**Background**

We make components for other toy firms on our own lines and with our own tooling, and now want a finished toy: a remote-control robot puppy in a space suit, for children from five years. It plays on the living-room floor. Our people must be able to build and test each working unit on a bench before final assembly.

**Goals**

- Drives forward and back at 0.15 m/s or more on a hard floor, and turns on the spot.
- Stands, sits, lies, bows and dances; rises from lying within 3 s. Holding a pose must not drain the battery.
- Shows its face through a clear helmet, lights its ears and makes sounds.
- Reacts to a touch on brow and rump, and to claps and a hand before its chest.
- Puffs mist at the rump from at least 5 ml of water.
- Plays for half an hour per charge, at 3.5 W on average.

**Constraints**

- 100,000 a year, at a factory cost of 16 US dollars without the handset.
- Standing: at most 280 mm high, 170 mm wide and 330 mm long; at most 850 g.
- Works with our 2.4 GHz handset, and with our charging lead for one 3.7 V lithium-ion cell with a latching two-way SM plug. The cell is charged outside the toy.
- Children force the legs and push the toy along. No drive may break, and the poses must still be right afterwards.
- Withstands 50 N pushed on the visor, 50 N sideways at a hind paw, 30 N sideways on the tail and a 2 N m tipping moment at the neck.
- Spilt water must not reach the electronics.
- EN 71-1 and EN IEC 62115. The battery opens only with a tool, and its screw stays with the cover.

# The design

## What a child and a 3.7 V cell ask for

Half an hour at 3.5 W is 1.75 Wh. A 14500 cell of 3.7 V and 500 mAh holds 1.85 Wh, so every motor must live within that. The design mass is 650 g. Adding up the pieces gives nearer 730 g, so I size for 7.2 N of weight.

The hardest move is rising from the belly with the legs nearly level. Half the weight on the 87 mm from shoulder to wheel axle is 3.6 × 0.087 = 0.31 N m per pair of legs. The head loads the front pair somewhat more, about 0.33, so I ask for 0.4 N m. Rolling takes under 0.01 N m a wheel.

The hand is worse than the motors. 20 N at a front paw is already 20 × 0.087 = 1.7 N m at the shoulder.

## Rolling dog, posing legs

| Question | Chosen | Weighed against it | Why that loses |
|---|---|---|---|
| Moving about | Driven wheels in the front paws, free rollers behind | Walking | Legs must then step singly and lift, which takes at least four leg drives |
| Posing | One shaft for both shoulders, one for both hips | A drive for each leg | Two more motors, gearboxes and angle sensors against a 16 dollar cost, for poses nobody asked for |
| First reduction | Worm | Spur gears only | They turn back, so a crouch draws current as long as it lasts |
| Forced leg | Slipping clutch | Solid drive | 1.7 N m from a hand exceeds the 1.3 N m that the output teeth bear |
| Last pinion | Stainless steel | Acetal | About 50 MPa at the root when stalled, 90 when the clutch slips dry |

Cost also makes me use one gearbox twice, turned over at the hips, and one worm wheel in all four drives.

## Two shafts move four legs

A 130-size brushed motor drives a worm on 24 teeth, then 10 on 40 and 10 on 44: 24 × 4 × 4.4 = 422 to 1. At 3.3 mN m an ampere and 39% efficiency that is 0.54 N m an ampere.

| Axis | Needed | Rated | Stalled | Speed |
|---|---|---|---|---|
| Shoulders, hips | 0.33 N m | 0.4 N m | 0.62 N m | 120°/s at light load |
| Each front wheel | under 0.01 N m | 0.04 N m | 0.06 N m | 800°/s |

With both pairs lifting on a cell down to 3.3 V, I estimate 0.51 N m at stall, still above the need. The worm's lead angle is 5.2°, so it holds a pose while friction stays above about 0.09.

At stall the last pinion pushes 0.62 / 0.0132 = 47 N. On 7.5 mm of face at module 0.6, with a form factor of 0.2, that is 52 MPa. Hence the stainless middle gear. It runs greased on a bronze pin, because steel on steel may gall.

Sitting sets how far the hips swing back. At 70° the rump would stay about 25 mm off the floor. It touches when the body tilts 24°, with the hip axis 35 mm up. The toes, 12 mm in radius and 75 mm from the hip, may then reach no lower: 12 + 75 × cos 72° = 35. They stand 2° ahead of the hip, so this takes 72 + 2 + 24 = 98°, and the hips swing 100°.

## A clutch that does not lose the pose

The output gear turns on an acetal dog. A spring wedges their face teeth together, so there is no play. It slips at 84 N × 8.3 mm × tan 45° (35° flank plus 10° friction) = 0.70 N m greased, and at about 1.05 dry. That lies above the motor's 0.62 and below the teeth's 1.3. On a full cell the stalled motor draws 1.3 A and reaches 0.70, so a greased clutch may just slip, which loses no pose but wears the clutch.

The potentiometer sits on the dog, on the legs' side of the clutch, so it still reads the true leg angle after a slip. Keys, a flat and the stop slots let hubs, sensor and legs go on one way only. A peg on the torso stops each leg 5° past its working range.

## Wheels that can be pushed

A 030-size motor stands in each forearm and drives 24 × 2.8 = 67 to 1. On a 30 mm tyre, 800°/s gives 14 rad/s × 15 mm = 0.21 m/s. Turning the wheels opposite ways turns the dog, while the hard hind rollers skid. Pushed by hand, the rim rides out of its own clutch at 0.11 to 0.16 N m; the gears bear 0.19.

## Fifty newtons at a hind paw

The paw hangs about 79 mm below the hip: 50 × 79 = 3.95 N m. The acetal hub is 9.6 mm thick where its sleeve meets the web, and π × 9.6³ / 32 = 87 mm³ gives 45 MPa. Its taper is narrower and leans on the screw and the shoulder; inside the sleeve the 4 mm steel shaft takes most of the bending. Alone, the taper would see over 80 MPa, above acetal's 65 or so, and the shaft over 500, near the yield of drawn C45. How far screw, shoulder and sleeve relieve them must be worked out before release, and both tested. A box, 18 mm across the leg, runs from the hip's boss into the shin and takes the same load; I estimate 17 MPa there.

The visor's rim bears on the face's flange, and that on four 3.4 mm posts: 50 / 36 mm² = 1.4 MPa. The neck post sees 2 N m / 330 mm³ = 6 MPa. 30 N at the tail's tip pulls about 30 × 60 / 11.8 = 150 N on its screw.

## Water next to a circuit board

The tank stands behind a bulkhead in a bay of its own, with an 8 by 4 mm drain in the floor. A wick feeds a piezo mist disc, so no pump is needed. The touch electrodes are stuck inside the wall, so they need no opening.

## Pieces, materials, processes

| Pieces | Material | Process | What it asks of the shape |
|---|---|---|---|
| Shells, legs, caps and trim, wheel rims, posture gear cases, neck, tank and nozzle | ABS | Injection moulding | Halves that open on a seam, mostly 1.8 mm walls, 1° draft |
| Visor, ear inserts | PC | Injection moulding | Edges hidden behind the helmet |
| Worms, clutch dogs, spring and wheel collars, hubs, rollers, wheel gears and cases | Acetal | Injection moulding | Worms part along their axis |
| Worm wheels, output gears | PA6 | Injection moulding | Helix slight enough to strip |
| Middle gears | Stainless 304 | Metal injection moulding | 0.3° draft on the teeth |
| Tyres; filler plug | TPE; silicone | Injection moulding; pressing | Ribs; a squeezed stem |
| Cross shafts; middle gears' pins | C45 steel; phosphor bronze | Sawn from drawn stock | Constant section |
| Wheel axles | C10C steel | Cold heading | Knurls under pressed parts |
| Springs | Spring steel; stainless for the wick | Coiling | Closed ends |
| Electrodes; neck washer, wick feeder | Copper; foam, felt | Stamping; die cutting | Flat |
| Boards | FR4 | Assembled | Holes for screws or a peg |

At 100,000 a year moulds pay, and they give the sculpted skin directly. The wheel cases are acetal because the axles turn in them at 133 rpm. The leg journals turn at about 20 rpm, under 0.02 m/s, so they run in ABS; their wear is to be tested.

Bought: motors, potentiometers, cell, slide switch, 28 mm speaker, mist disc, wick, plugs, capacitors, cable sleeve, threaded insert, washers, plain steel pins and screws.

## Leads through moving joints

Head leads run down the hollow neck in a sleeve. Wheel leads pass through the shoulder hubs beside the shaft. They slip in sideways through slits, so every lead arrives with its plug on. The switch has a three-way plug, so it cannot change places with the cell's.

## Order of assembly and service

1. Build and test gearboxes, wheel drives, mist unit, chest sensor and boards.
2. Close the legs and the head; screw head and tail to the upper torso.
3. Load the lower torso from above and fit the front legs.
4. Plug in the leads, close the torso with six screws from below, then fit the hind legs.
5. Put in the cell.

For service, caps lift off the hub screws with a blade.

## Check against the brief

- **Speed 0.15 m/s:** met, 0.21 on a hard floor, and about 0.17 when the cell is down to 3.3 V. Turning on the spot is to be tested, as the rollers skid.
- **Poses:** met for standing, lying, bowing and dancing; shoulders swing 80° forward and 20° back, hips 20° and 100°. Sitting is only partly met: the rump comes down to the floor, but the hind legs stretch back. Before release the buyer must say whether stretched hind legs pass as sitting. Rising in 3 s: to be tested, about 2 s expected on a low cell.
- **Holding a pose without current:** to be tested with grease on the worm; if the dog sinks, the worm needs a smaller lead angle.
- **Clear helmet, lit ears, sound:** met.
- **Touch, claps, hand:** to be tested; the electrodes must work through up to 2.5 mm of plastic.
- **Mist:** met for volume, about 7 ml if filled nose down, against the 5 asked for. The puff is to be tested.
- **Half an hour:** 1.85 / 3.5 h = 32 minutes on a new cell. To be tested; there is little margin, and constant mist shortens it. Once age has taken 6% of the charge it falls short, so a 14500 cell of more capacity must be sought.
- **Size:** met, about 252 high, 152 wide and 298 long against 280, 170 and 330.
- **Mass:** met, 650 to 730 g against 850.
- **Handset:** the buyer must give its radio protocol; then pairing and range are to be tested. **Charging plug:** met.
- **Forced legs and pushed wheels:** to be tested. The clutches slip before the last gears fail, but the stop pegs and clutch wear are unproven. In a leg drive a dry slip also puts 1.05 / 4.4 / 0.010 = 24 N on the small nylon pinion, about 60 MPa on its 4 mm of face. Dry nylon yields at about 80, moist nylon at about 45, so a wider face or a stronger material has to be worked out.
- **Visor, paw, tail and neck loads:** to be tested; the hip's hub and shaft are the likeliest to give.
- **Spilt water:** not met yet. The bulkhead is a splash wall, not a seal. While the dog is filled nose down, a spill runs onto it and can pass its joint and the notch for the mist disc's leads before it drains. Both need a soft seal before release, one more part to fit, and then a spill test with the nose down. Where the seal can sit is still to be worked out: the wall has only about 0.4 mm free on either side, to the tank's lid and to the rear motor's capacitor, and the seal must also close round the disc's leads.
- **EN 71-1, EN IEC 62115:** to be tested. The cover needs a screwdriver and keeps its screw.
- **Bench-tested units:** met.
- **100,000 a year:** to be proved on the line; 62 tapping screws set the pace.
- **16 dollars:** not costed; pieces, bought parts and assembly must be priced before tooling. Two leg drives, the shared gearbox and the shared worm wheel serve it.

Two weak spots stay open: the wheel axles' outer ends run in the ABS paws, and no bearing is sealed against dust. A wear run with dust must settle both; if the bores wear, the paws need acetal bushes and the axles felt seals.

Three changes named above are not in the model yet: soft seals at the bulkhead's joint and notch, a cell of more capacity, and a wider or stronger small pinion in the leg drives.

design.py (build123d, millimetres) builds the pieces and their assembly, and ends with product, the parts list, where each made piece names the folder of its shop programs. Its other words: bodies: what moves as one, the first standing still; joins: how the copies of a body hold; joints: a tree, each at 0 in the pose drawn; holds_by: the pair that keeps a setting, or hand, or load; stops: copies that meet at the end of a range; couples: gears, screws, belts and cables; rolls: how it runs on the floor; springs: their two ends; cables: drawn only; order: each copy with the way it comes from, and how far; show: about six seconds of the product at work; along: threaded on before the wire is fixed; yearly: how many are made in a year; spec: the ratings, loads, sizes and flows of such a product; drives: what moves each axis. Part 1 of 4:

FILE: design.py
"""Remote-control robot puppy in a space suit.

Pieces are drawn in the standing pose: the dog looks along -Y, its left is +X, and Y = 0 is the shoulder axis.
Leg pieces are those of the left side, with X = 0 on the leg's seam; the right side's are their mirror images.
"""
from bisect import bisect
from functools import cache
from itertools import accumulate
from math import acos, asin, atan2, copysign, cos, degrees, dist, exp, hypot, pi, radians, sin, sqrt, tan

from build123d import *


SUB, CUT_TO = Mode.SUBTRACT, Mode.INTERSECT
WALL = 1.8
DRAFT, LEAST_DRAFT, SHUT_DRAFT = 1, 0.6, 4  # degrees: on bosses, ribs and cut edges; on flat faces that bear; where a mould's halves shut on each other
BLEND = 0.8  # inside corners between walls, half a wall
PLAY = 0.2  # between mouldings that must not bind

# Axes, as (y, z)
SHOULDER, HIP = (0, 99), (102, 89)
LEG_X = 52.5  # seam plane of all four legs
HIND = 127.5  # a hind shin stands this far behind a forearm
WHEEL, WHEEL_D, WHEEL_X = (-18, 14), 30, (0.4, 10.8)
ROLLER, ROLLER_D, ROLLER_W = (-20, 10.5), 22, 9
NECK_Y = -16  # also the helmet's seam
HIP_POSE, NECK_POSE = 45, -2
SHOULDER_RANGE, HIP_RANGE, NECK_RANGE = (-80, 20), (-20, 100), 20  # from standing; a swing backward counts plus

# Walls, tapping screws 2.3 and 2.6, and the bosses that take them
PILOT, CLEAR, RECESS, BOSS_D, TUBE_D = 1.8, 2.5, 5.2, 4.8, 7.6
BIG_PILOT, BIG_CLEAR, BIG_RECESS = 2.05, 2.8, 5.8
NOSE_D, NOSE_H, FLOOR = 3.8, 1.3, 1.7  # a boss's nose locates in the other half's tube; FLOOR lies under the screw's head
TIGHT, GLUE_GAP = 0.05, 0.08  # on the diameter: of a worm on its motor's knurled shaft, and of cemented pegs
HOOK_W, HOOK_T, BARB, HOOK_LONG = 4, 1.05, 0.5, 5.5  # snap hooks of the caps

# Helmet: half eggs along X (half width, bottom, top, depth, seam, fullness below and above, fullness across)
HELMET_FRONT = (61.6, 128.6, 233.4, -63, NECK_Y, 3.6, 2.0, 2.08)
HELMET_BACK = (61.6, 128.6, 233.4, 52, NECK_Y, 2.5, 2.25, 2.08)
WINDOW = [(0, 135.5, 0), (16, 136.7, 0), (29, 140.1, 0), (39, 145.4, 0), (46.3, 152.2, 0), (50.7, 160.5, 0), (52.3, 171, 0), (51, 183, 0), (46.8, 192.8, 0),
          (39.6, 200.8, 0), (30, 206.6, 0), (18.4, 210.4), (12.5, 203.6, 0), (8, 200.2, 0), (0, 199.4, 0)]
POLE = 60.5
BROW, BROW_SIZE, BROW_BEVEL = 213, (10.5, 13.5), (2, 1.1)  # the touch mark; width and depth of the bevel round the tab below it
HELMET_SCREWS = [(10, 224), (-10, 224), (53.5, 202.5), (-53.5, 202.5)]
EAR = [(60.8, 197), (61.4, 208, 0), (61, 219, 0), (58, 232.5, 0), (52.4, 244, 0), (46.3, 249.8, 0), (39.8, 251.3, 0), (32.8, 249, 0), (26.2, 241.3, 0), (20.6, 230.5, 0), (16, 218), (40, 197)]
EAR_MIDDLE, EAR_FACE = (42, 222), -27
EAR_FRONT = [(NECK_Y, 1, 1), (-19.5, 0.993, 0.995), (-23, 0.978, 0.984), (-25.2, 0.945, 0.962), (-26.5, 0.89, 0.925), (EAR_FACE, 0.83, 0.885)]
EAR_BACK = [(NECK_Y, 1, 1), (-13.5, 0.975, 0.965), (-11, 0.91, 0.87), (-8.5, 0.79, 0.7), (-6.5, 0.62, 0.5), (-5.2, 0.42, 0.3)]
EAR_WINDOW = [(52.8, 207.6), (54.2, 207.6), (54.1, 216, 0), (51.7, 227.5, 0), (46.5, 239, 0), (40, 245, 0), (34, 241.2, 0), (30, 234.4, 0), (27.4, 229.6), (28, 228.2), (38, 223, 0), (47.5, 215, 0)]
EAR_PEGS, STRIP = [(40, 238.5), (50.5, 217.5)], (6.4, 26, 0.8)  # LED strip: width, length, thickness
INSERT_BACK = EAR_FACE + WALL + 1.4
STRIP_Y = INSERT_BACK + 2
POD, POD_R, POD_X = (-15, 179.5), (23.8, 16.5), (61.8, 67.6)
POD_LUG, POD_LUG_X, POD_CAP_D, POD_NOTCH_X = (150.5, 9), 57.5, 28, 61.6
POD_SCREWS, POD_SEAT, POD_FLOOR = [(-9.5, 173.5), (-9.5, 185.5)], 63, 1.3
VISOR_WALL, VISOR_TOP = 1.25, 214
FACE, FACE_WALL, FACE_RIM = (53, 134.5, 214.9, -40.3, -28, 2.6, 2.45, 2.4), 1.5, -38
FACE_SCREW, FACE_POSTS = (31, 215), [(24, 137.6), (52.5, 165)]  # the posts take a push on the visor
EYE, EYE_SIZE, EYE_SUNK, EYE_HIGH = (23.3, 174.7), (20.5, 23.3), 1.5, 2.9
NOSE, NOSE_SIZE, NOSE_SEAT = (0, 165), (15.5, 10.4), -70.9
# Swellings of the face, each also mirrored: (x, z, half width, half height, rise): muzzle, chin, cheek
SWELLS = [(0, 164, 10, 12, 1.8), (0, 146, 11, 5, 1), (33, 154, 11, 8, 1)]
LIP = (7, -61.5, 155.8), (11.3, 11.8, 6.9)  # centre and half sizes
NECK_SEAT, NECK_FLOOR, NECK_D, NECK_RING_D = 124.8, (128, 131.6), 18, 30
NECK_BOSS_END, NECK_END, NECK_SCREW, SLEEVE_D, RETAINER_T = 119.8, 118.4, 6.2, 6.3, 3.2
NECK_WASHER, NECK_LUG, NECK_STOP_R = (NECK_D + 0.2, NECK_D + 5.4, 2), 18, (14.5, 17)  # the foam is squeezed 30%; half angle of the stop lug
COLLAR_Y, COLLAR_D = -10.5, 44
TOUCH = {"brow": (-65.3, BROW, 46, 2.5), "rump": (70.5, 126.6, 7.6, 2.25)}  # electrodes lie on the wall: the skin's y and z, its slope, the wall there

# Torso: (y, half width, top, bottom, seam, fullness above, fullness below)
TORSO = [(-44.5, 4, 105, 85, 89.5, 3, 2.2), (-43, 11.5, 112.5, 81.5, 89.5, 3, 2.2), (-39, 20, 116.5, 76, 89.7, 2.9, 2.3), (-32, 29, 120, 68.5, 92, 2.9, 2.5),
         (-21, 38, 124.3, 60.5, 97.5, 3.1, 2.7), (-8, 42.3, 128, 56.2, 99, 3.2, 2.8), (8, 43, 129.7, 54.5, 99, 3.2, 2.8), (24, 41, 128.8, 54.5, 99, 3, 2.8),
         (36, 37, 125, 54.5, 98.5, 2.7, 2.8), (44, 35, 122.5, 54.5, 97.5, 2.5, 2.7), (56, 36.5, 124.3, 54.5, 96, 2.4, 2.7), (72, 38.8, 126.8, 54.5, 93, 2.4, 2.6),
         (90, 40.1, 128.2, 54.8, 89.2, 2.4, 2.6), (106, 40.2, 128.5, 56.5, 89, 2.4, 2.5), (123, 36.5, 127.2, 60.5, 89, 2.4, 2.4), (138, 28.5, 123, 67, 89, 2.3, 2.3),
         (149, 18, 115.5, 74.5, 89, 2.3, 2.2), (154.3, 9, 105.5, 81, 89, 2.2, 2.2), (155.8, 3, 95, 86, 89, 2.2, 2.2)]
FLANK = 40.5  # flats behind the shoulder drums
TORSO_NOSE, NOSE_FIT, NOSE_FREE, TORSO_CLEAR = (4.6, 2.5), 0.15, 0.7, 3  # the bosses' noses; their play where they locate, and elsewhere; the screws' holes
TORSO_SCREWS = [(26.8, -24.8, 95.8), (31.6, 85, 90), (27.5, 122, 89)]  # (x, y, seam), mirrored
DISC, DISC_TILT, DISC_D, DISC_HOLES, DISC_PIN, DISC_PIN_END = (-39.2, 88.8), 18, 36, 13, 3.5, 20.3
CHEST_BOARD, CHEST_BOARD_Y, CHEST_SCREW = (33, 23, 1.2), 7, 8.2
BELLY_STEP = [(0, 69.5, 0), (12, 73, 0), (21, 79.5, 0), (29, 84.5, 0), (35, 81.5, 0), (44, 74), (44, 45)]
CHEST_ARCH = [(0, 115.2, 0), (8, 113, 0), (14.5, 107, 0), (18.6, 99, 0), (19.3, 93)]  # a raised panel over the disc
CHEST_LINE, WAIST, BEZEL_D = [(21.5, 98), (29, 105.5), (37.5, 114.5)], 44, 42
BELLY_PANEL = [(0, -29.6, 0), (9, -28, 0), (15.5, -22, 0), (19, -8)]  # a raised tongue under the chest, seen from below
DISC_BACK, DISC_STOP = 5.2, 1.4  # the disc's rim bears on a rib in each shell
BAY, BAY_Z, COVER_SCREW, COVER_T = (14, 31, 91), (57.6, 72.6), 97.5, 1.8  # half width, from, to
BAY_WALL = 1.5
COVER_CUP, COVER_INSERT, KEEPER = (8.4, 57.9, 59.3), (3.5, 61.2, 65.2), (2.3, 5.5, 0.5)  # diameter, from, to; the washer that keeps the screw captive
SPEAKER, SPEAKER_D, SWITCH = (0, 8, 58.2), 28, (0, 108, 66)
SWITCH_SCREW, SWITCH_TRAVEL, SOCKET_TOP, POWER_TOP, XH_PITCH = 7.5, 3, 8, 9.8, 2.5
ELECTRODE, ELECTRODE_T = (16, 9, 2), 0.3
CELL, CELL_AT, PLUG_AT = (14.5, 52), (-5.5, 61, 65.1), (8.6, 66, 57.65)  # a 14500 cell with its protection
MAIN_BOARD, MAIN_AT, MAIN_SCREWS = (60, 41, 1.2), (0, 51.5, 81), [(10, -14), (-10, 14)]
MIST_BOARD, MIST_AT, MIST_SCREWS = (19, 29, 1.2), (-23.5, 104, 96), [(-4.5, -10.5), (5.5, 10.5)]
TANK, TANK_Y, TANK_WALL = (-13, 21.6, 76.5, 102), (127, 139.5), 1.5
OUTLET, FILLER, PIEZO_D, PIEZO_H, TANK_SCREWS = (0, 89), (16.5, 89), 20, 4.5, [(-9.5, 98.3), (9.5, 79.7)]
PIEZO_GROOVE, FILLER_END = (1.6, 2.3), 151.5
BULKHEAD, SPLASH_WALL, DRAIN, LEAD_NOTCH = (124, 125.1), (22, 103), (8, 4), -18  # the tank has a bay of its own, drained at its lowest point
FEEDER, WICK_D = (8, 14.6, 2), 5
TAIL_ROOT, TAIL_TILT, SOCKET_D, SOCKET_H, SOCKET_STEP, TAIL_PAD = (150.4, 111.4), 47, 25, 14.5, 9, -2.7  # tilt from upright
# Tail, along its own axis from the socket: (along, front, back, half thickness)
TAIL = [(0, -13.3, 13.6, 13), (12, -19, 19.8, 14.3), (24, -24, 27.2, 15.7), (36, -25, 33, 16.3), (47, -20.5, 32.5, 14.8), (55, -12.5, 26, 10.4), (59, -4, 17, 5.5), (60.3, 3, 10, 2)]
TAIL_N, TAIL_FAN = 2.1, (4, 30)  # the furrows radiate from TAIL_FAN
FURROW, FURROW_ANGLES = [(-2, 1.4), (4, 1.5), (7.5, 1.9), (11, 2.1), (13.4, 2.3), (15, -0.4)], range(-24, 142, 15)  # (height above the seam, depth)
TAIL_SCREW, TAIL_PEG, TAIL_PLUG_X = (6, 29), (-13, 36), 11.8
TAIL_STEM, TAIL_BASE, TAIL_KEY, SOCKET_GATE = SOCKET_H - 1.6, 3.2, (0, 3, 5.5, 9.5), -6.5

# Legs: (z, front, back, half width)
SHANK = [(8, -38.5, 4.5, 20.3), (16, -40, 8.5, 21.6), (25, -39.8, 11.3, 22.1), (33, -38.2, 12.2, 22), (43, -34.6, 12.2, 20.8), (51, -30.2, 11.6, 18.8)]
FOREARM = SHANK + [(57, -25.6, 11, 16.6), (63, -20.6, 10.6, 14.4), (70, -17, 10.3, 12.8), (79, -15, 10.2, 11.6)]
SHIN = SHANK + [(59, -25.6, 11.6, 17.4), (66, -20.5, 11, 15.6), (71, -15, 9.6, 12.6), (74.2, -9, 7, 8), (75.6, -3.5, 2.5, 2.5)]
ARM = [(58, -18.6, 9.3, 10.4), (66, -21, 9.8, 11.1), (76, -22.6, 10.3, 11.3), (86, -23.8, 11, 11.3), (91, -24, 11, 10.7), (94.5, -22.6, 10, 9), (96.5, -18.5, 8, 5.5)]
PAW = [(-1, -26, -1, 15.2), (7, -29.5, 3, 17), (14, -32.8, 5, 18.6), (19, -35.6, 6, 19.4), (22, -37.6, 6.5, 19.7), (28, -38.2, 7, 19.8)]
SHANK_N, ARM_N, PAW_N = 2.2, 3.0, 3.6
CUFF = [(-45, 62.5), (-20, 62.8), (-13, 63.4, 0), (-8, 66.2, 0), (-2, 72, 0), (3, 75, 0), (8, 73.5, 0), (13, 69), (25, 66)]
HEM = [(-50, 26.5), (-33, 23.8), (-27.5, 20.3), (-24.5, 22.8, 0), (-19, 23.5, 0), (-14, 21.4, 0), (-12.4, 17.5), (-11.4, 12), (25, 10.5)]
SOLE = [(-50, 2.6), (-23, 2.8), (-11, 4.6), (25, 12)]
PANEL = [(-15, 5), (-9.5, 21), (-6.3, 30, 0), (-4, 42, 0), (-3.8, 53)]  # front edge of the raised rear panel
PANEL_TOP, PANEL_RISE = (65.5, 55.5), 1.1  # forearm, shin
DIMPLES, DIMPLE_D, DIMPLE_DEEP = [(10.8, 52), (12.4, 31.8)], 7, 0.8
BAR_Z, BAR_SIZE, BAR_ARCH = 42.7, (24, 6.4, 1.1), 0.9
PAW_LUGS, TONGUE = [(-28, 37.7), (5.3, 30)], [(0, 61), (-13, 58)]  # all take a screw but the last
LUG_T, LUG_R, LUG_HOLE = 2, 4.2, 4.6
PAW_MOUTH = (-32.8, -1.2)  # the opening in a paw's top, from front to back
KNEE, KNEE_H, KNEE_WALL = [(-6.6, 60.6, 2.6), (-9.6, 71.8, 2.6), (-23, 86.7, 2.6), (-14.6, 69.2, 2.6)], 9, 1.6  # a box from the hip's boss into the shin takes side loads
ANKLE, TOES, TOES_R, TOES_FRAME = (-21, 15.3), (-28.6, 14.4), 12, (2, 0.7)
DRUM_R, DRUM_X = 19.6, (-11.7, 5.5, 12.5)
SHOULDER_CAP, HIP_CAP = (21.5, 9.8), (20, 10.8)  # diameter, seat
LEG_STOPS = {SHOULDER: (11, 16.2, SHOULDER_RANGE), HIP: (10, 14.5, HIP_RANGE)}  # a peg on the torso, between two radii, runs in a slot of the leg
STOP_ANGLES, STOP_X, OVERTRAVEL = (184, 202), (39.2, 42.5), 5
THIGH, THIGH_SIZE, THIGH_TILT = (100, 90.5), (57, 42), -52
THIGH_OUT = [(0, 1), (4, 0.98), (8, 0.91), (11, 0.8), (13, 0.66), (14.2, 0.5), (14.6, 0.36)]
THIGH_IN = [(0, 1), (-3, 0.985), (-6, 0.945), (-8.5, 0.88), (-10.3, 0.8), (-11.4, 0.71), (DRUM_X[0], 0.64)]

# Drives, with gears as (module, teeth, profile shift)
WORM_WHEEL, FAST_PINION, MIDDLE_WHEEL, SLOW_PINION = (0.5, 24, 0), (0.5, 10, 0.35), (0.5, 40, -0.35), (0.6, 10, 0.35)
OUTPUT_GEAR, WHEEL_GEAR, BACKLASH, STRIPS = (0.6, 44, -0.35), (0.5, 28, -0.35), 0.1, 0.04  # a nylon tooth strips from so much undercut
WORM_R, WORM_LEAD, WORM_SPAN, WORM_MIDDLE, WORM_BACKLASH = 2.75, pi * WORM_WHEEL[0], (2, 12.5), 8.5, 0.06  # single start, right hand; span from the motor's face
MOTOR_130, MOTOR_030 = (20, 15, 25, 6, 10, 2), (15.5, 12, 18.6, 4.8, 5, 1.5)  # across, flats, length, front boss, end boss, shaft
CAPACITOR, CAPACITOR_LEADS, CAPACITOR_ASIDE = (3.8, 3.1, 2.5), (0.5, 2.5), -3  # its body; its leads' diameter and pitch; in a forearm it lies aside, clear of the elbow's post
SHAFT_AF, SHAFT_HALF, HUB_D, HUB_ROOT_D, HUB_AF, HUB_WIRE = 4, 38.5, 18, 9.6, 7, 6.2
SHAFT_TIGHT, SHAFT_LAND, HUB_TIGHT, SLIT = 0.08, 6, 0.04, 1.2  # the shaft is pressed into lands of dog and hubs; leads slip sideways through a slit
CASE_IN, CASE_OUT, CASE_WALL, JOURNAL_D = 10.3, 12, 1.4, 9.2
CASE_SCREWS = [((29.3, -22), (24.6, -22)), ((-18, 3.3), (-13.6, 2.5)), ((24.8, 10.7), (22, 6.7))]  # each with its root on the wall
FEET, FOOT_X = [(21, -26), (13, 7)], 18  # the first bears the front gearbox, the second the rear one, which is turned over
# Clutches: the dog's face, the teeth's inner and outer radius, their height and width, the slope of their flanks, and the spring's two seats
LEG_CLUTCH, SPRING_X = (-7.4, 7, 9.6, 0.9, 4.2, 35), (-4.4, 8.4)
WHEEL_CLUTCH, WHEEL_SPRING_X = (1.9, 6.6, 8.6, 0.55, 2.6, 40), (3.7, 9.5)
CLUTCH_GAP, OUTPUT_X = 0.15, (-9.4, -1.9)  # the faces stand apart, so that the springs wedge the flanks together without play
MIDDLE_X, MIDDLE_WEB, METAL_DRAFT, GEAR_BORE, GEAR_PIN = (-9.5, 2, 6), (4.2, 7.6, 2), 0.3, 2.1, (2, 22)  # the middle gear: its pinion's end, its wheel from and to; its web's radii and thickness
DOG_D, DOG_KEY, DOG_SLEEVE = (7.7, 7.2), (2.4, 2.4), 4.6  # under the gear and under the collar; width and length; in the wheel
POT, POT_BORE, POT_FLAT, POT_ROTOR = (13, 4.4), 7, 3.05, 9
WORM_X, WORM_Y, WHEEL_CASE_X, WHEEL_CASE_SCREWS = -8, -11.5, (-13.4, -0.2), [(-3.3, 26.6), (1.5, 42)]
AXLE_D, AXLE_X, WHEEL_GEAR_X, PRESS_BORE = 2, (-12.3, 14.7), (-5.2, -2.4), 1.97  # the axle is knurled, and runs greased in plain bores


def between(a, b):
    return a[0] * (a[1] + b[1]) / 2


def crossing(a, ra, b, rb):
    """The upper point that lies ra from a and rb from b."""
    d = dist(a, b)
    turn = atan2(b[1] - a[1], b[0] - a[0]) + acos((ra * ra + d * d - rb * rb) / (2 * ra * d))
    return a[0] + ra * cos(turn), a[1] + ra * sin(turn)


WORM_GAP = WORM_R + WORM_WHEEL[0] * WORM_WHEEL[1] / 2
MOTOR_AT = (8, -23)  # the posture motor's face, from the output axis
FAST_AT = (MOTOR_AT[0] + WORM_MIDDLE, MOTOR_AT[1] + WORM_GAP)
MIDDLE_AT = crossing((0, 0), between(OUTPUT_GEAR, SLOW_PINION), FAST_AT, between(MIDDLE_WHEEL, FAST_PINION))
LEG_FAST_AT = (WORM_Y - WORM_GAP, WHEEL[1] + sqrt(between(WHEEL_GEAR, FAST_PINION) ** 2 - (WORM_Y - WORM_GAP - WHEEL[0]) ** 2))
LEG_MOTOR_Z = LEG_FAST_AT[1] + WORM_MIDDLE


# ---------------------------------------------------------------- shapes that many pieces use

def point(axis, along, a, b):
    """The point that lies `along` an axis, at (a, b) in the two other axes: (y, z), (x, z) or (x, y)."""
    return Vector({"X": (along, a, b), "Y": (a, along, b), "Z": (a, b, along)}[axis])


def polar(centre, radius, angle):
    return centre[0] + radius * cos(radians(angle)), centre[1] + radius * sin(radians(angle))


def rod(axis, at, start, end, d, draft=0.0):
    """A round of diameter d at start, which widens toward end by its draft."""
    a, b = point(axis, start, *at), point(axis, end, *at)
    base, length = Plane(a, z_dir=b - a), abs(end - start)
    return Solid.make_cone(d / 2, d / 2 + length * tan(radians(draft)), length, base) if draft else Solid.make_cylinder(d / 2, length, base)


def turned(axis, at, profile):
    """A solid of revolution from corners (radius, along); a corner of three numbers is the middle of an arc."""
    spots = [point(axis, p[1], at[0] + p[0], at[1]) for p in profile]
    ends = [k for k, p in enumerate(profile) if len(p) == 2]
    edges = [Edge.make_line(spots[i], spots[j]) if j - i != 2 else Edge.make_three_point_arc(*spots[i:j + 1]) for i, j in zip(ends, ends[1:] + ends[:1])]
    return Solid.revolve(Face(Wire(edges)), 360, Axis(point(axis, 0, *at), point(axis, 1, 0, 0)))


def blend(before, corner, after, r=BLEND):
    """The arc that rounds a corner of a profile."""
    a, b = ((Vector(p[:2]) - Vector(corner)).normalized() for p in (before, after))
    half = radians(a.get_angle(b)) / 2
    start, middle, end = (Vector(corner) + step for step in (a * r / tan(half), (a + b).normalized() * (r / sin(half) - r), b * r / tan(half)))
    return [(start.X, start.Y), (middle.X, middle.Y, 0), (end.X, end.Y)]


def blended(profile, *corners, r=BLEND):
    """A profile with the corners at those places of its list rounded."""
    return [p for k, corner in enumerate(profile) for p in (blend(profile[k - 1], corner, profile[k + 1], r) if k in corners else [corner])]


def grown(corners, by):
    """The same corners with each side moved outward."""
    sides = list(zip(corners, corners[1:] + corners[:1]))
    way = copysign(1, sum(a[0] * b[1] - a[1] * b[0] for a, b in sides))
    out = [(way * (b[1] - a[1]) / dist(a[:2], b[:2]), way * (a[0] - b[0]) / dist(a[:2], b[:2])) for a, b in sides]
    return [(p[0] + by * (m[0] + n[0]) / (1 + m[0] * n[0] + m[1] * n[1]), p[1] + by * (m[1] + n[1]) / (1 + m[0] * n[0] + m[1] * n[1]), *p[2:])
            for p, m, n in zip(corners, out[-1:] + out[:-1], out)]


def outline(axis, along, corners):
    """A closed outline across an axis. Points (a, b) are corners; a smooth curve runs through points (a, b, 0)."""
    spots = [point(axis, along, *p[:2]) for p in corners]
    ends = [k for k, p in enumerate(corners) if len(p) == 2]
    if not ends:
        return Wire([Edge.make_spline(spots, periodic=True)])
    runs = [(spots + spots)[i:j + 1] for i, j in zip(ends, ends[1:] + [ends[0] + len(spots)])]
    return Wire([Edge.make_line(*run) if len(run) == 2 else Edge.make_spline(run) for run in runs])


def prism(axis, corners, start, end, draft=0.0):
    """An outline drawn from start to end, which widens toward end by its draft."""
    if not draft:
        return Solid.extrude(Face(outline(axis, start, corners)), point(axis, end - start, 0, 0))
    return Solid.make_loft([outline(axis, start, corners), outline(axis, end, grown(corners, abs(end - start) * tan(radians(draft))))], ruled=True)


def rect(a0, a1, b0, b1):
    return [(a0, b0), (a1, b0), (a1, b1), (a0, b1)]


def oval(at, wide, high, tilt=0):
    c, s = cos(radians(tilt)), sin(radians(tilt))
    ring = [(wide / 2 * cos(k * pi / 8), high / 2 * sin(k * pi / 8)) for k in range(16)]
    return [(at[0] + a * c - b * s, at[1] + a * s + b * c, 0) for a, b in ring]


def block(x0, x1, y0, y1, z0, z1):
    return Solid.make_box(abs(x1 - x0), abs(y1 - y0), abs(z1 - z0), Plane((min(x0, x1), min(y0, y1), min(z0, z1))))


def hull_wire(axis, along, circles):
    """The outline that wraps circles (a, b, radius), listed anticlockwise."""
    ways = [degrees(atan2(q[1] - p[1], q[0] - p[0]) - acos((p[2] - q[2]) / dist(p[:2], q[:2]))) for p, q in zip(circles, circles[1:] + circles[:1])]
    on = lambda c, angle: point(axis, along, *polar(c, c[2], angle))
    edges = []
    for c, after, came, goes in zip(circles, circles[1:] + circles[:1], ways[-1:] + ways[:-1], ways):
        edges += [Edge.make_three_point_arc(on(c, came), on(c, came + (goes - came) % 360 / 2), on(c, goes)), Edge.make_line(on(c, goes), on(after, goes))]
    return Wire(edges)


def hull(axis, circles, start, end, draft=0.0, more=0.0):
    """A plate or tub that wraps circles, each `more` larger; it widens toward end by its draft."""
    wire = lambda along, extra: hull_wire(axis, along, [(a, b, r + more + extra) for a, b, r in circles])
    if not draft:
        return Solid.extrude(Face(wire(start, 0)), point(axis, end - start, 0, 0))
    return Solid.make_loft([wire(start, 0), wire(end, abs(end - start) * tan(radians(draft)))], ruled=True)


def floored(solid, axis, level, r=BLEND):
    """A solid with the edges that lie at a level of an axis rounded."""
    on = lambda edge: all(abs((edge @ t).dot(point(axis, 1, 0, 0)) - level) < 1e-3 for t in (0, 0.5, 1))
    return solid.fillet(r, [edge for edge in solid.edges() if on(edge)])


def rounded(a0, a1, b0, b1, r):
    return [(a0 + r, b0 + r, r), (a1 - r, b0 + r, r), (a1 - r, b1 - r, r), (a0 + r, b1 - r, r)]


def sector(at, inner, outer, start, end):
    """The corners of a piece of a ring, between two angles."""
    arc = lambda r, a, b: [polar(at, r, a), *((*polar(at, r, a + (b - a) * k / 6), 0) for k in range(1, 6)), polar(at, r, b)]
    return arc(inner, start, end) + arc(outer, end, start)


def hexagon(at, flats):
    return [polar(at, flats / sqrt(3), 60 * k) for k in range(6)]


def both(half):
    """The half of an outline that lies at +X, joined with its mirror image."""
    return half + [(-p[0], *p[1:]) for p in half[::-1] if p[0]]


def mirrored(shape):
    return shape.mirror(Plane.YZ)


def pair(*shapes):
    return [*shapes, *map(mirrored, shapes)]


def faired(rows, count):
    """Rows at even steps along smooth curves through the given ones."""
    steps = [hypot(b[0] - a[0], max(abs(v - u) for u, v in zip(a[1:4], b[1:4]))) for a, b in zip(rows, rows[1:])]
    rates = [[(v - u) / h for u, v in zip(a, b)] for a, b, h in zip(rows, rows[1:], steps)]
    blend = lambda p, q, g, h: copysign(min(abs(p * h + q * g) / (g + h), 3 * abs(p), 3 * abs(q)), p) if p * q > 0 else 0
    slopes = [rates[0], *([blend(p, q, g, h) for p, q in zip(a, b)] for a, b, g, h in zip(rates, rates[1:], steps, steps[1:])), rates[-1]]
    run, out = [0, *accumulate(steps)], []
    for s in (run[-1] * i / (count - 1) for i in range(count)):
        k = min(bisect(run, s), len(steps)) - 1
        t, h = (s - run[k]) / steps[k], steps[k]
        out.append([(1 + 2 * t) * (1 - t) ** 2 * a + t * (1 - t) ** 2 * h * p + t * t * (3 - 2 * t) * b + t * t * (t - 1) * h * q
                    for a, b, p, q in zip(rows[k], rows[k + 1], slopes[k], slopes[k + 1])])
    return out


def section(axes, t, u0, u1, top, n0, n1, seam, lean, swells=()):
    """A D-shaped section, u0 to u1 wide on its seam. n0, n1: how full its two shoulders are (2 is an ellipse)."""
    swell = lambda u: sum(rise * exp(-((t - side * x) / wide) ** 2 - ((u - z) / tall) ** 2) for x, z, wide, tall, rise in swells for side in (-1, 1))
    place = lambda u, v: Vector(*({axes[0]: t, axes[1]: u, axes[2]: v}[k] for k in "XYZ"))
    middle, half, high = (u0 + u1) / 2, (u1 - u0) / 2, top - seam
    lean, steps = min(lean * abs(high) / half, 0.3), 10 if swells else 6

    def quarter(n, side, turn):
        r = (cos(turn) ** n + sin(turn) ** n) ** (-1 / n)
        return side * r * cos(turn) * (1 - lean * r * sin(turn)), r * sin(turn)

    turns = [k * pi / 2 / steps for k in range(steps)]
    ring = [*(quarter(n1, 1, k) for k in turns), (0, 1), *(quarter(n0, -1, k) for k in turns[::-1])]
    spots = [place(middle + half * a, seam + (high - swell(middle + half * a)) * b) for a, b in ring]
    ways = [(place(-lean * half, way * high) - place(0, 0)) * turns[1] for way in (1, -1)]
    return Wire([Edge.make_spline(spots, ways, parameters=list(range(len(spots))), scale=False), Edge.make_line(spots[-1], spots[0])])


@cache
def half_body(rows, axes, inset=0.0, past=0.0, count=24, swells=()):
    """One half of a sculpted body, lofted through rows (along, from, to, crown, fullness at from, fullness at to, seam).
    axes: the directions of along, across and crown. inset moves the whole skin inward; past lets it reach beyond its seam."""
    fine = faired(rows, 500)
    up, ball, shrunk = copysign(1, rows[1][3] - rows[1][6]), abs(inset), []
    first, last = fine[0][0], fine[-1][0]
    for row in fine[::4] + fine[-1:] if inset else ():
        t = first + inset + (row[0] - first) * (1 - 2 * inset / (last - first))
        near = [(r, sqrt(max(ball ** 2 - (r[0] - t) ** 2, 0))) for r in fine if abs(r[0] - t) <= ball + 1e-6]
        edge = lambda i, way: way * (min(way * r[i] - rise for r, rise in near) if inset > 0 else max(way * r[i] + rise for r, rise in near))
        here = fine[min(bisect(fine, [t]), len(fine) - 1)]
        shrunk.append([t, edge(1, -1), edge(2, 1), edge(3, up), *here[4:]])
    rows = faired([r for r in shrunk if r[2] - r[1] > 2 and up * (r[3] - r[6]) > 1] or rows, count)
    steep = [min(hypot(1, (b[2] - a[2]) / (b[0] - a[0])), 4) for a, b in zip(rows[:1] + rows, rows[1:] + rows[-1:])]
    return Solid.make_loft([section(axes, *r[:6], r[6] - up * past, 0.02 * s, swells) for r, s in zip(rows, steep)])


def egg(half_length, low, high, depth, seam, n_low, n_high, fullness):
    """Rows of half an egg that lies along X."""
    sizes = [cos(radians(a)) ** (2 / fullness) for a in range(-80, 81, 10)]
    places = [copysign(abs(sin(radians(a))) ** (2 / fullness), a) for a in range(-80, 81, 10)]
    middle, half = (low + high) / 2, (high - low) / 2
    return tuple((half_length * t, middle - half * s, middle + half * s, seam + depth * s, n_low, n_high, seam) for t, s in zip(places, sizes))


def dome(axis, corners, levels, toward=None):
    """A smooth cup through copies of an outline, each level (along, scale in a, scale in b) about the point `toward`."""
    a0, b0 = toward
    return Solid.make_loft([outline(axis, along, [(a0 + (p[0] - a0) * ka, b0 + (p[1] - b0) * kb, *p[2:]) for p in corners]) for along, ka, kb in levels])


def surface(body, start, way):
    """Where a line from start meets a body, and the normal there."""
    return min(body.find_intersection_points(Axis(start, way)), key=lambda found: (found[0] - Vector(start)).length)


def ellipsoid(centre, halves):
    """Its poles lie above and below, and its seam behind."""
    ball = Solid.make_sphere(1).rotate(Axis.Z, 90)
    return ball.transform_geometry(Matrix([[halves[0], 0, 0, centre[0]], [0, halves[1], 0, centre[1]], [0, 0, halves[2], centre[2]], [0, 0, 0, 1]]))


def raised(line, by):
    """A line of a side view, moved square to itself."""
    return grown([*line, (line[-1][0], -500), (line[0][0], -500)], by)[:len(line)]


def band(low, high):
    """What lies between two lines of a side view, drawn from the seam outward with draft."""
    return prism("X", low + high[::-1], -2, 26, -DRAFT)


def boss(axis, at, seam, way):
    return rod(axis, at, seam - 3 * way, seam + 70 * way, BOSS_D, DRAFT)


def tube(axis, at, seam, way):
    return rod(axis, at, seam - 3 * way, seam + 70 * way, TUBE_D, DRAFT)


def nose(axis, at, seam, way):
    return rod(axis, at, seam - NOSE_H * way, seam + 1.5 * way, NOSE_D)


def pilot_hole(axis, at, start, way, depth, d=PILOT):
    return rod(axis, at, start - way, start + way * depth, d + 0.06, -DRAFT)


def pilot(body, axis, at, start, way, deepest=13):
    """A screw's pilot hole, cored on toward the wall so that the boss leaves no sink mark."""
    depth = lambda spot: max((p - point(axis, start, *spot)).dot(point(axis, way, 0, 0)) for p, _ in body.find_intersection_points(Axis(point(axis, start, *spot), point(axis, 1, 0, 0))))
    return pilot_hole(axis, at, start, way, min(*(depth(polar(at, PILOT, angle)) - 1.6 for angle in (45, 135, 225, 315)), deepest))


def socket(axis, at, seam, way):
    return rod(axis, at, seam - 2.5 * way, seam + NOSE_H * way, NOSE_D + 0.15)


def counterbore(axis, at, floor, way, clear=CLEAR):
    """The clearance hole through a tube's floor, and the recess for the screw's head."""
    return [rod(axis, at, floor - way, floor + 3 * way, clear), rod(axis, at, floor + FLOOR * way, floor + 70 * way, RECESS, DRAFT)]


# ---------------------------------------------------------------- the skin: one body for each shell

def helmet_body(front, inset=0.0, past=0.0):
    return half_body(egg(*(HELMET_FRONT if front else HELMET_BACK)), "XZY", inset, past)


def ear_body(front, inset=0.0, past=0.0):
    levels, way = (EAR_FRONT, -1) if front else (EAR_BACK, 1)
    deep = abs(levels[-1][0] - NECK_Y)
    return dome("Y", grown(EAR, -inset), [(NECK_Y - way * past + (y - NECK_Y) * (deep - inset + past) / deep, *k) for y, *k in levels], EAR_MIDDLE)


def torso_body(upper, inset=0.0, past=0.0):
    rows = tuple((y, -w, w, *((top, n, n) if upper else (bottom, m, m)), seam) for y, w, top, bottom, seam, n, m in TORSO)
    return half_body(rows, "YXZ", inset, past, 40)


def limb_body(rows, n, inset=0.0, past=0.0):
    return half_body(tuple((*row, n, n, 0) for row in rows), "ZYX", inset, past, 16)


def thigh_body(outer, inset=0.0, past=0.0):
    levels = THIGH_OUT if outer else THIGH_IN
    deep = abs(levels[-1][0])
    corners = oval(THIGH, *(size - 2 * inset for size in THIGH_SIZE), THIGH_TILT)
    return dome("X", corners, [(x * (deep - inset + past) / deep - (past if outer else -past), k, k) for x, k in levels], HIP)


def about_x(at, angle):
    return Pos(0, *at) * Rot(angle, 0, 0) * Pos(0, -at[0], -at[1])


def posture():
    toes = (about_x(HIP, HIP_POSE) * Pos(0, HIND + TOES[0], TOES[1])).position
    reach, rise = toes.Y - WHEEL[0], toes.Z - WHEEL[1]
    pitch = degrees(asin((TOES_R - WHEEL_D / 2) / hypot(reach, rise)) - atan2(rise, reach))
    return Pos(0, 0, WHEEL_D / 2 - WHEEL[1]) * about_x(WHEEL, pitch)


BODY = posture()
HEAD = BODY * Pos(0, NECK_Y, 0) * Rot(0, 0, NECK_POSE) * Pos(0, -NECK_Y, 0)
HAUNCH = BODY * about_x(HIP, HIP_POSE)
ON_DISC = Pos(0, *DISC) * Rot(DISC_TILT, 0, 0)  # the disc looks along its -Y
ON_TAIL = Pos(0, *TAIL_ROOT) * Rot(-TAIL_TILT, 0, 0)  # the tail grows along its +Z


# ---------------------------------------------------------------- legs: each half is built at +X of its seam

def thigh_scoop(more):
    """The hollow in a shin's top in which the thigh lies."""
    rim = lambda x, extra: Wire.make_ellipse(THIGH_SIZE[0] / 2 + extra, THIGH_SIZE[1] / 2 + extra, Plane((x, THIGH[0] - HIND, THIGH[1]), (0, *polar((0, 0), 1, THIGH_TILT + 180)), (1, 0, 0)))
    return Solid.make_loft([rim(-1.5, more), rim(26, more + 2)], ruled=True)


def tongue(root, more=0.0, draft=0.0):
    """The plate by which a shoulder or thigh is screwed into the leg below it."""
    return hull("X", [(*TONGUE[1], LUG_R), (*TONGUE[0], LUG_R), *root], -1 if more else 0, LUG_T + more, draft, more)


THIGH_ROOT, ARM_ROOT = [(-14, 72, 5)], [(0, 74, 3.8), (-13, 66, 4)]


def knee(start, end, more=0.0, draft=-DRAFT):
    """The outline of a thigh's box, in the shin's place."""
    return hull("X", KNEE, start, end, draft, more)


def bar_notch():
    return hull("Y", [(-3, BAR_Z, 1.3), (3, BAR_Z, 1.3)], -45, -28)


@cache
def shank_blank(hind):
    """A forearm or shin half with its panel and dimples, not yet hollow."""
    rows, top = (SHIN, PANEL_TOP[1]) if hind else (FOREARM, PANEL_TOP[0])
    skin = limb_body(tuple(rows), SHANK_N)
    panel = prism("X", [*PANEL, (PANEL[-1][0] - 0.3, top - 1), (PANEL[-1][0] + 1, top), (25, top + 4), (25, 5)], -1, 26, -2)
    ball = (DIMPLE_D ** 2 / 4 + DIMPLE_DEEP ** 2) / (2 * DIMPLE_DEEP)
    with BuildPart() as blank:
        add(limb_body(tuple(rows), SHANK_N, -PANEL_RISE) & panel)
        add(skin)
        add(band(HEM, [(-45, 90), (25, 90)] if hind else CUFF), mode=CUT_TO)
        for x, z in DIMPLES:
            at, normal = surface(skin, (x, -60, z), (0, 1, 0))
            with Locations(at + normal * (ball - DIMPLE_DEEP)):
                Sphere(ball, mode=SUB)
        if hind:
            add(thigh_scoop(PLAY), mode=SUB)
    return blank.part


def shank_room(hind, inset=WALL):
    room = limb_body(tuple(SHIN if hind else FOREARM), SHANK_N, inset, 1)
    return room - thigh_scoop(inset) if hind else room


@cache
def shank_half(hind, outer):
    skin, posts = limb_body(tuple(SHIN if hind else FOREARM), SHANK_N), PAW_LUGS + TONGUE
    with BuildPart() as room:
        add(shank_room(hind))
        add([rod("X", at, LUG_T, 30, 5.6 if outer else TUBE_D if at != posts[-1] else 6.8, DRAFT) for at in posts], mode=SUB)
        if hind:
            add(hull("X", [(*at, KNEE_WALL / 2) for at in TONGUE], KNEE_H, 30, DRAFT), mode=SUB)  # this rib bears on the thigh's box
        if not outer and not hind:
            add([rod("X", at, 1.5 - WORM_X, 30, BOSS_D, DRAFT) for at in WHEEL_CASE_SCREWS], mode=SUB)
    with BuildPart() as half:
        add(shank_blank(hind))
        add([room.part, bar_notch(), *[tongue(THIGH_ROOT, 0.15), knee(-1, KNEE_H + 0.05, 0.15)] * hind], mode=SUB)
        if outer:
            add([rod("X", at, -LUG_T - NOSE_H, LUG_T + 1, LUG_HOLE - 0.25, DRAFT) for at in posts])
            add([pilot(skin, "X", at, -LUG_T - NOSE_H, 1, 17) for at in posts], mode=SUB)
        else:
            add([rod("X", at, 0, LUG_T + NOSE_H, LUG_HOLE - 0.1) for at in posts], mode=SUB)
            add([hole for at in posts[:-1] for hole in counterbore("X", at, LUG_T + NOSE_H, 1)], mode=SUB)
            add(rod("X", posts[-1], LUG_T + 1, 12.6, 3.3, -DRAFT), mode=SUB)
            if not hind:
                add([pilot(skin, "X", at, 1.5 - WORM_X, 1) for at in WHEEL_CASE_SCREWS], mode=SUB)
    return half.part


def toes(inset=0.0):
    """Three toes side by side, the middle one across the seam; their hollow is plain, and leaves the wheel room to ride out of its clutch."""
    r, wide = TOES_R - inset, 12.8 - 0.7 * inset
    side = [(r - 1.3, 4), (r - 2.2, 8.2, 0), (r - 4.6, wide)] if inset else [(r - 0.3, 2.8, 0), (r - 1.15, 4.6), (r - 1.9, 9.3, 0), (r - 4.6, wide)]
    return turned("X", TOES, [(0, -1), (r, -1), (r, 0), *side, (0, wide)])


def toes_frame():
    """A raised border round the toes."""
    wide, proud = TOES_FRAME
    return limb_body(tuple(PAW), PAW_N, -proud) & turned("X", TOES, [(0, -1), (TOES_R + wide - 0.6, -1), (TOES_R + wide - 2, 10), (TOES_R + wide - 5, 12.8 + wide), (0, 12.8 + wide)])


def paw_room(inset=WALL):
    """Open at the top for the wheel, between two shelves that carry the lugs. The shelves' edges lean for the mould's shut-off."""
    floor, (start, end) = [(y, z + inset) for y, z in SOLE[:3]], (-2, 26)
    side = lambda front, back: [*floor, (back, 6.5 + inset), (back, 40), (front, 40), (front, 23.7 - inset), (-50, 26.5 - inset)]
    draft, lean = (end - start) * tan(radians(DRAFT)), (end - start) * tan(radians(SHUT_DRAFT - DRAFT))
    mouth = Solid.make_loft([outline("X", start, side(*PAW_MOUTH)), outline("X", end, grown(side(PAW_MOUTH[0] + lean, PAW_MOUTH[1] - lean), -draft))], ruled=True)
    ankle = rod("X", ANKLE, 21.4 - inset, 10, 11.4 - 2 * inset, 3)
    return limb_body(tuple(PAW), PAW_N, inset, 0.8).fuse(toes(inset), ankle) & mouth


def paw_window(hind, outer):
    if hind:
        return rod("X", ROLLER, -1, ROLLER_W / 2 + 0.6, ROLLER_D + 2, -SHUT_DRAFT)
    if outer:
        return prism("X", [(-45, -3), (-1.7, -3), (-1.7, 10.3), (-20, 10.9), (-45, 10.9)], -1, WHEEL_X[1] + 0.7, -SHUT_DRAFT)
    return rod("X", WHEEL, 0.4 - WHEEL_CASE_X[0], -1, 17.8, DRAFT)

@cache
def paw_half(hind, outer):
    axle, face = (ROLLER, ROLLER_W / 2 + 0.3) if hind else (WHEEL, WHEEL_X[1] + 0.4)
    with BuildPart() as room:
        add(paw_room())
        if hind or outer:
            add(rod("X", axle, face, 25, 4.8, DRAFT), mode=SUB)
    with BuildPart() as half:
        add([limb_body(tuple(PAW), PAW_N), toes_frame(), toes() & block(0, 30, -50, 0, 0, 30)])
        add(turned("X", ANKLE, [(0, 15), (7.6, 15), (7.4, 19), (5.6, 20.8), (5.2, 20.8), (5, 21.6), (0, 21.6)]))
        add(band(SOLE[:3] + [(8, 8.4)], raised(HEM, -0.15)[:-1] + [(8, 11)]), mode=CUT_TO)
        add([room.part, paw_window(hind, outer)], mode=SUB)
        add([hull("X", [(*at, LUG_R), root], 0, LUG_T) for at, root in zip(PAW_LUGS, [(-34.7, 23.6, 1.2), (0.8, 10.4, 1.6)])])
        add([rod("X", at, -1, 3, LUG_HOLE) for at in PAW_LUGS], mode=SUB)
        if hind or outer:
            add(rod("X", axle, face - 1, 10.2 if hind else AXLE_X[1] + 0.4, 2.1 if hind else 2.2), mode=SUB)
    return half.part


def spigot(at, flats):
    """A hexagon with two corners cut short: a leg goes on it one way only, its stop slot over the peg."""
    corner, short = flats / sqrt(3), flats / 2
    side = [(corner / 2, -short), (short, (short - corner) * sqrt(3)), (short, (corner - short) * sqrt(3)), (corner / 2, short)]
    return [(at[0] + k * a, at[1] + k * b) for k in (1, -1) for a, b in side]


def hub_socket(at):
    """The screw draws this taper tight on the hub."""
    return [prism("X", spigot(at, HUB_AF - HUB_TIGHT), WALL, 13, DRAFT), rod("X", at, -1, 3, BIG_CLEAR)]


def stop_peg(at):
    (inner, outer, _), (top, bottom) = LEG_STOPS[at], STOP_ANGLES
    return prism("X", [polar(at, inner, top), polar(at, outer, top), polar(at, outer, bottom), polar(at, inner * 1.09, bottom)], STOP_X[1], STOP_X[0])


def stop_slot(at):
    """Its ends meet the peg a little beyond the controller's range, so that a hand cannot wind up the leads."""
    inner, outer, (low, high) = LEG_STOPS[at]
    return prism("X", sector(at, inner - 0.4, outer + 0.4, STOP_ANGLES[0] - high - OVERTRAVEL, STOP_ANGLES[1] - low + OVERTRAVEL), 8, 14)


def cap_place(at, seat, side=1):
    """A cap's seat on an X axis; its hooks lie above and below."""
    return Plane((side * seat, *at), (0, 0, 1), (side, 0, 0)).location


def at_hooks(profile, wide):
    """The two pieces of a ring that lie on the X axis."""
    return list((turned("Z", (0, 0), profile) & block(-30, 30, -wide / 2, wide / 2, -20, 20)).solids())


def hooks(d, root, deep):
    """Two snap hooks that catch `deep` under a cap's seat. Their 45 degree backs let a blade lift the cap off."""
    r = (d - PLAY) / 2
    barb = [(r - HOOK_T + 0.08, -deep - 1.55), (r, -deep - 1.55), (r + BARB, -deep - 0.5), (r + BARB, -deep - 0.4), (r + 0.06, 0.04 - deep)]
    return at_hooks([(r, root), (r - HOOK_T, root), *barb], HOOK_W)


def hook_windows(d, deep):
    return at_hooks([(d / 2, 0.5), (d / 2 - 1.7, 0.5), (d / 2 - 1.7, -deep - 1), (d / 2 + 0.05, -deep - 1)], HOOK_W + 0.5)


def hub_mount(room, half, at, outer, cap):
    """Hollows a shoulder or thigh half round its hub: a socket on the inner side, the screw's tube and the cap's seat on the outer."""
    with BuildPart() as hollow:
        add(room)
        if outer:
            add([rod("X", at, -2, 20, BIG_RECESS + 2.6, DRAFT), rod("X", at, cap[1] - 1.6, 20, cap[0] + 2.6, DRAFT)], mode=SUB)
            r = cap[0] / 2
            add([cap_place(at, cap[1]) * ledge for ledge in at_hooks([(r - 0.3, -1), (r - 0.3, -HOOK_LONG), (r + 1.15, -HOOK_LONG), (r + 1.25, -1)], HOOK_W)], mode=SUB)
        else:
            add(prism("X", hexagon(at, HUB_AF + 2.9), -2, 13, DRAFT), mode=SUB)
    with BuildPart() as mounted:
        add(half)
        add(hollow.part, mode=SUB)
        if outer:
            add([rod("X", at, -1, 3, BIG_CLEAR), rod("X", at, WALL, 20, BIG_RECESS, DRAFT), rod("X", at, cap[1], 20, cap[0]), rod("X", at, cap[1] + 2.8, 20, cap[0] + 0.1, 5)], mode=SUB)
            add([cap_place(at, cap[1]) * window for window in hook_windows(cap[0], HOOK_LONG)], mode=SUB)
        else:
            add([*hub_socket(at), stop_slot(at)], mode=SUB)
        add([rod("X", (y + (HIND if at == HIP else 0), z), -1, 3, LUG_HOLE) for y, z in TONGUE], mode=SUB)
    return mounted.part


def shoulder_body(outer, inset=0.0):
    r, start = DRUM_R - inset, -0.5 * bool(inset)
    side = [(r - 0.2, DRUM_X[1] - inset / 2), (12 - inset / 2, DRUM_X[2] - inset), (0, DRUM_X[2] - inset)] if outer else [(r - 0.4, -DRUM_X[0] - inset), (0, -DRUM_X[0] - inset)]
    arm = limb_body(tuple(ARM), ARM_N, inset, bool(inset)) & band(raised(CUFF, max(inset, 0.1)), [(-45, 110), (25, 110)])
    if inset:  # the room is rounded where the arm's wall meets the cuff
        arm = arm.solid().fillet(BLEND, [edge for edge in arm.edges() if edge.center().X > 0 and edge.center().Z < ARM[2][0]])
    if outer:
        arm -= rod("X", SHOULDER, 4.6 - inset, 15, 2 * (DRUM_R - 0.9 + inset), 10)
    drum = [(0, start), (r, start), *side]
    return arm + turned("X", SHOULDER, blended(drum, 2, r=WALL / 2) if inset else drum)


def wire_hole():
    """The wheel motor's plug passes the stop slot, and its leads slip from there into this hole."""
    y, z = SHOULDER[0], SHOULDER[1] - HUB_WIRE - 0.2
    return rod("X", (y, z), 5, 14, 2.6) + block(5, 14, y - SLIT / 2, y + SLIT / 2, z, SHOULDER[1] - LEG_STOPS[SHOULDER][0])


@cache
def shoulder_half(outer):
    with BuildPart() as blank:
        add([shoulder_body(outer), tongue(ARM_ROOT)])
    with BuildPart() as half:
        add(hub_mount(shoulder_body(outer, WALL), blank.part, SHOULDER, outer, SHOULDER_CAP))
        add(block(-1, 1.6, 4.6, 7.4, 70, 79), mode=SUB)  # the motor's wires pass into the forearm
        if not outer:
            add(wire_hole(), mode=SUB)
    return half.part


def thigh_shape(outer, inset=0.0):
    shape = thigh_body(outer, inset, bool(inset))
    return shape if outer else mirrored(shape)


def rib_roots(room):
    """A room in the thigh, rounded where the knee's ribs meet the thigh's wall."""
    ribs = [face for face in room.faces() if face.area < 300 and abs(face.normal_at().X) < 0.1]
    return room.solid().fillet(BLEND, [edge for rib in ribs for edge in rib.edges() if edge.center().X > 0 and sum(edge in other.edges() for other in ribs) == 1])


def thigh_room(outer):
    """The knee's box is open to the seam, and inside the thigh its walls run on as ribs."""
    room, floor = thigh_shape(outer, WALL), KNEE_H - WALL
    box = lambda *sizes: knee(*sizes).moved(Pos(0, HIND, 0))
    return rib_roots(room - box(-3, 20, 0, DRAFT)).fuse(rib_roots(room & box(-3, 20, 0.05 - KNEE_WALL)), floored(box(-1, floor, -KNEE_WALL), "X", floor))


@cache
def thigh_half(outer):
    with BuildPart() as blank:
        add([thigh_shape(outer), *(shape.moved(Pos(0, HIND, 0)) for shape in (tongue(THIGH_ROOT), knee(0, KNEE_H)))])
    return hub_mount(thigh_room(outer), blank.part, HIP, outer, HIP_CAP)


def handed(half, flip):
    """A half as built, or its mirror image."""
    with BuildPart() as piece:
        add(mirror(half, about=Plane.YZ, mode=Mode.PRIVATE) if flip else half)
    return piece.part


def make_left_shoulder_outer():
    return handed(shoulder_half(True), False)


def make_left_shoulder_inner():
    return handed(shoulder_half(False), True)


def make_right_shoulder_outer():
    return handed(shoulder_half(True), True)


def make_right_shoulder_inner():
    return handed(shoulder_half(False), False)


def make_left_forearm_outer():
    return handed(shank_half(False, True), False)


def make_left_forearm_inner():
    return handed(shank_half(False, False), True)


def make_right_forearm_outer():
    return handed(shank_half(False, True), True)


def make_right_forearm_inner():
    return handed(shank_half(False, False), False)


def make_left_front_paw_outer():
    return handed(paw_half(False, True), False)


def make_left_front_paw_inner():
    return handed(paw_half(False, False), True)


def make_right_front_paw_outer():
    return handed(paw_half(False, True), True)


def make_right_front_paw_inner():
    return handed(paw_half(False, False), False)


def make_left_thigh_outer():
    return handed(thigh_half(True), False)


def make_left_thigh_inner():
    return handed(thigh_half(False), True)


def make_right_thigh_outer():
    return handed(thigh_half(True), True)


def make_right_thigh_inner():
    return handed(thigh_half(False), False)


def make_left_shin_outer():
    return handed(shank_half(True, True), False)


def make_left_shin_inner():
    return handed(shank_half(True, False), True)


def make_right_shin_outer():
    return handed(shank_half(True, True), True)


def make_right_shin_inner():
    return handed(shank_half(True, False), False)


def make_left_hind_paw_outer():
    return handed(paw_half(True, True), False)


def make_left_hind_paw_inner():
    return handed(paw_half(True, False), True)


def make_right_hind_paw_outer():
    return handed(paw_half(True, True), True)


def make_right_hind_paw_inner():
    return handed(paw_half(True, False), False)


def make_leg_bar():
    wide, high, proud = BAR_SIZE
    end = (wide - high) / 2
    with BuildPart() as half:
        with BuildSketch(Plane.XZ.offset(20)):
            SlotArc(Edge.make_three_point_arc((-end, BAR_Z - BAR_ARCH), (0, BAR_Z), (end, BAR_Z - BAR_ARCH)), high)
        extrude(amount=25)
        add(limb_body(tuple(FOREARM), SHANK_N).moved(Pos(0, -0.06, 0)), mode=SUB)
        add(hull("Y", [(-3, BAR_Z, 1.25), (3, BAR_Z, 1.25)], -45, -32.3))  # its peg
        add(limb_body(tuple(FOREARM), SHANK_N, -proud), mode=CUT_TO)
    with BuildPart() as bar:
        add(pair(half.part))
    return bar.part


def cap(d, high, face):
    """A cup that snaps into its seat; face: its outline from the rim to the centre, as (radius, height)."""
    r = (d - PLAY) / 2
    with BuildPart() as cup:
        add(turned("Z", (0, 0), [(0, high - 1), (r - 1.6, high - 1), (r - 1.4, 0), (r - 0.3, 0), (r, 0.3), (r, high), *face]))
        add(hooks(d, 0.3, HOOK_LONG))
    return cup.part


def make_shoulder_cap():
    r = SHOULDER_CAP[0] / 2
    return cap(SHOULDER_CAP[0], 2.8, [(r - 0.4, 3.5), (r - 1.6, 3.5), (r - 2, 3.1), (0, 3.4)])


def make_hip_cap():
    with BuildPart() as cup:
        add(cap(HIP_CAP[0], 2.9, [(7.8, 5.3), (7.2, 5.3), (7, 6.2), (5.4, 6.2), (5, 5.7), (0, 6)]))
        add(turned("Z", (0, 0), [(0, 1), (8.3, 1), (8.3, 2), (6, 4.2), (0, 4.2)]), mode=SUB)
    return cup.part


# ---------------------------------------------------------------- head

def neck_keys(more=0.0):
    return prism("Z", rect(-NECK_D / 2 - 2 - more, NECK_D / 2 + 2 + more, NECK_Y - 1.2 - more, NECK_Y + 1.2 + more), NECK_FLOOR[1] + 0.5, NECK_FLOOR[0] - more * 20, 0 if more else -DRAFT)


def helmet_half(front, inset=0.0):
    """One half of the helmet's body with its ears; its poles are flattened under the pods."""
    way, x = -1 if front else 1, POLE - inset
    poles = prism("Y", rect(-x, x, 100, 260), NECK_Y - 2 * way, NECK_Y + 70 * way, -DRAFT)
    return (helmet_body(front, inset, bool(inset)) & poles).fuse(*pair(ear_body(front, inset, 0.6 * bool(inset))))


def neck_recess(way, more=0.0):
    return rod("Z", (0, NECK_Y), 120, 135, NECK_RING_D - 3 + more) & prism("Y", rect(-20, 20, 110, NECK_FLOOR[0] + more), NECK_Y - 3 * way, NECK_Y + 20 * way, -DRAFT)


def helmet_shell(front, posts):
    """One half of the helmet with the ring on which it turns, hollowed round the given posts."""
    way = -1 if front else 1
    with BuildPart() as room:
        add(helmet_half(front, WALL))
        add([*posts, prism("Y", rect(-16, 16, 120, NECK_FLOOR[1]), NECK_Y - 3 * way, NECK_Y + 60 * way, DRAFT)], mode=SUB)
    with BuildPart() as shell:
        add([helmet_half(front), rod("Z", (0, NECK_Y), 120, 133, NECK_RING_D) & prism("Y", rect(-20, 20, NECK_SEAT, 140), NECK_Y, NECK_Y + 20 * way, -LEAST_DRAFT)])
        add([room.part, neck_recess(way), rod("Z", (0, NECK_Y), 120, 134, NECK_D + 0.2), neck_keys(0.05)], mode=SUB)
    return shell.part


def visor_window(more=0.0):
    """A cone from the helmet's middle through the window's rim, so that the rim stands square to the wall."""
    inside, eye = helmet_body(True, WALL), Vector(0, NECK_Y + 10, 175)
    rim = [surface(inside, (x, -100, z), (0, 1, 0))[0] - eye for x, z, *_ in WINDOW]
    at = lambda y: grown(both([(p.X * y / p.Y, eye.Z + p.Z * y / p.Y, *corner[2:]) for p, corner in zip(rim, WINDOW)]), more)
    return Solid.make_loft([outline("Y", eye.Y + y, at(y)) for y in (-30, -80)], ruled=True)


def ear_window():
    return prism("Y", EAR_WINDOW, EAR_FACE + WALL + 0.5, EAR_FACE - 0.3)


def touch_seat(name):
    """The flat on which an electrode is stuck; its Z points out through the wall."""
    y, z, slope, wall = TOUCH[name]
    return Pos(0, y, z) * Rot(slope, 0, 0) * Pos(0, 0, -wall)


def touch_flat(name):
    return touch_seat(name) * rod("Z", (0, 0), 0, 3, ELECTRODE[0] + 3.6, 45)


def brow_bevel():
    """A wedge that runs along the edge of the tab."""
    (wide, deep), tab = BROW_BEVEL, WINDOW[-4:]
    edge = Edge.make_spline([(x, 0, z) for x, z, *_ in tab + [(-p[0], *p[1:]) for p in tab[-2::-1]]])
    inside, cuts = helmet_body(True, WALL), []
    for t in (k / 12 for k in range(13)):
        at, normal = surface(inside, edge @ t - Vector(0, 100, 0), (0, 1, 0))
        inward, corner = (edge % t).cross(normal).normalized(), at + normal * WALL
        cuts.append(Wire.make_polygon([corner + inward * a + normal * b for a, b in ((-wide / 2, -1.5 * deep), (2 * wide, deep), (-wide / 2, deep))]))
    return Solid.make_loft(cuts)
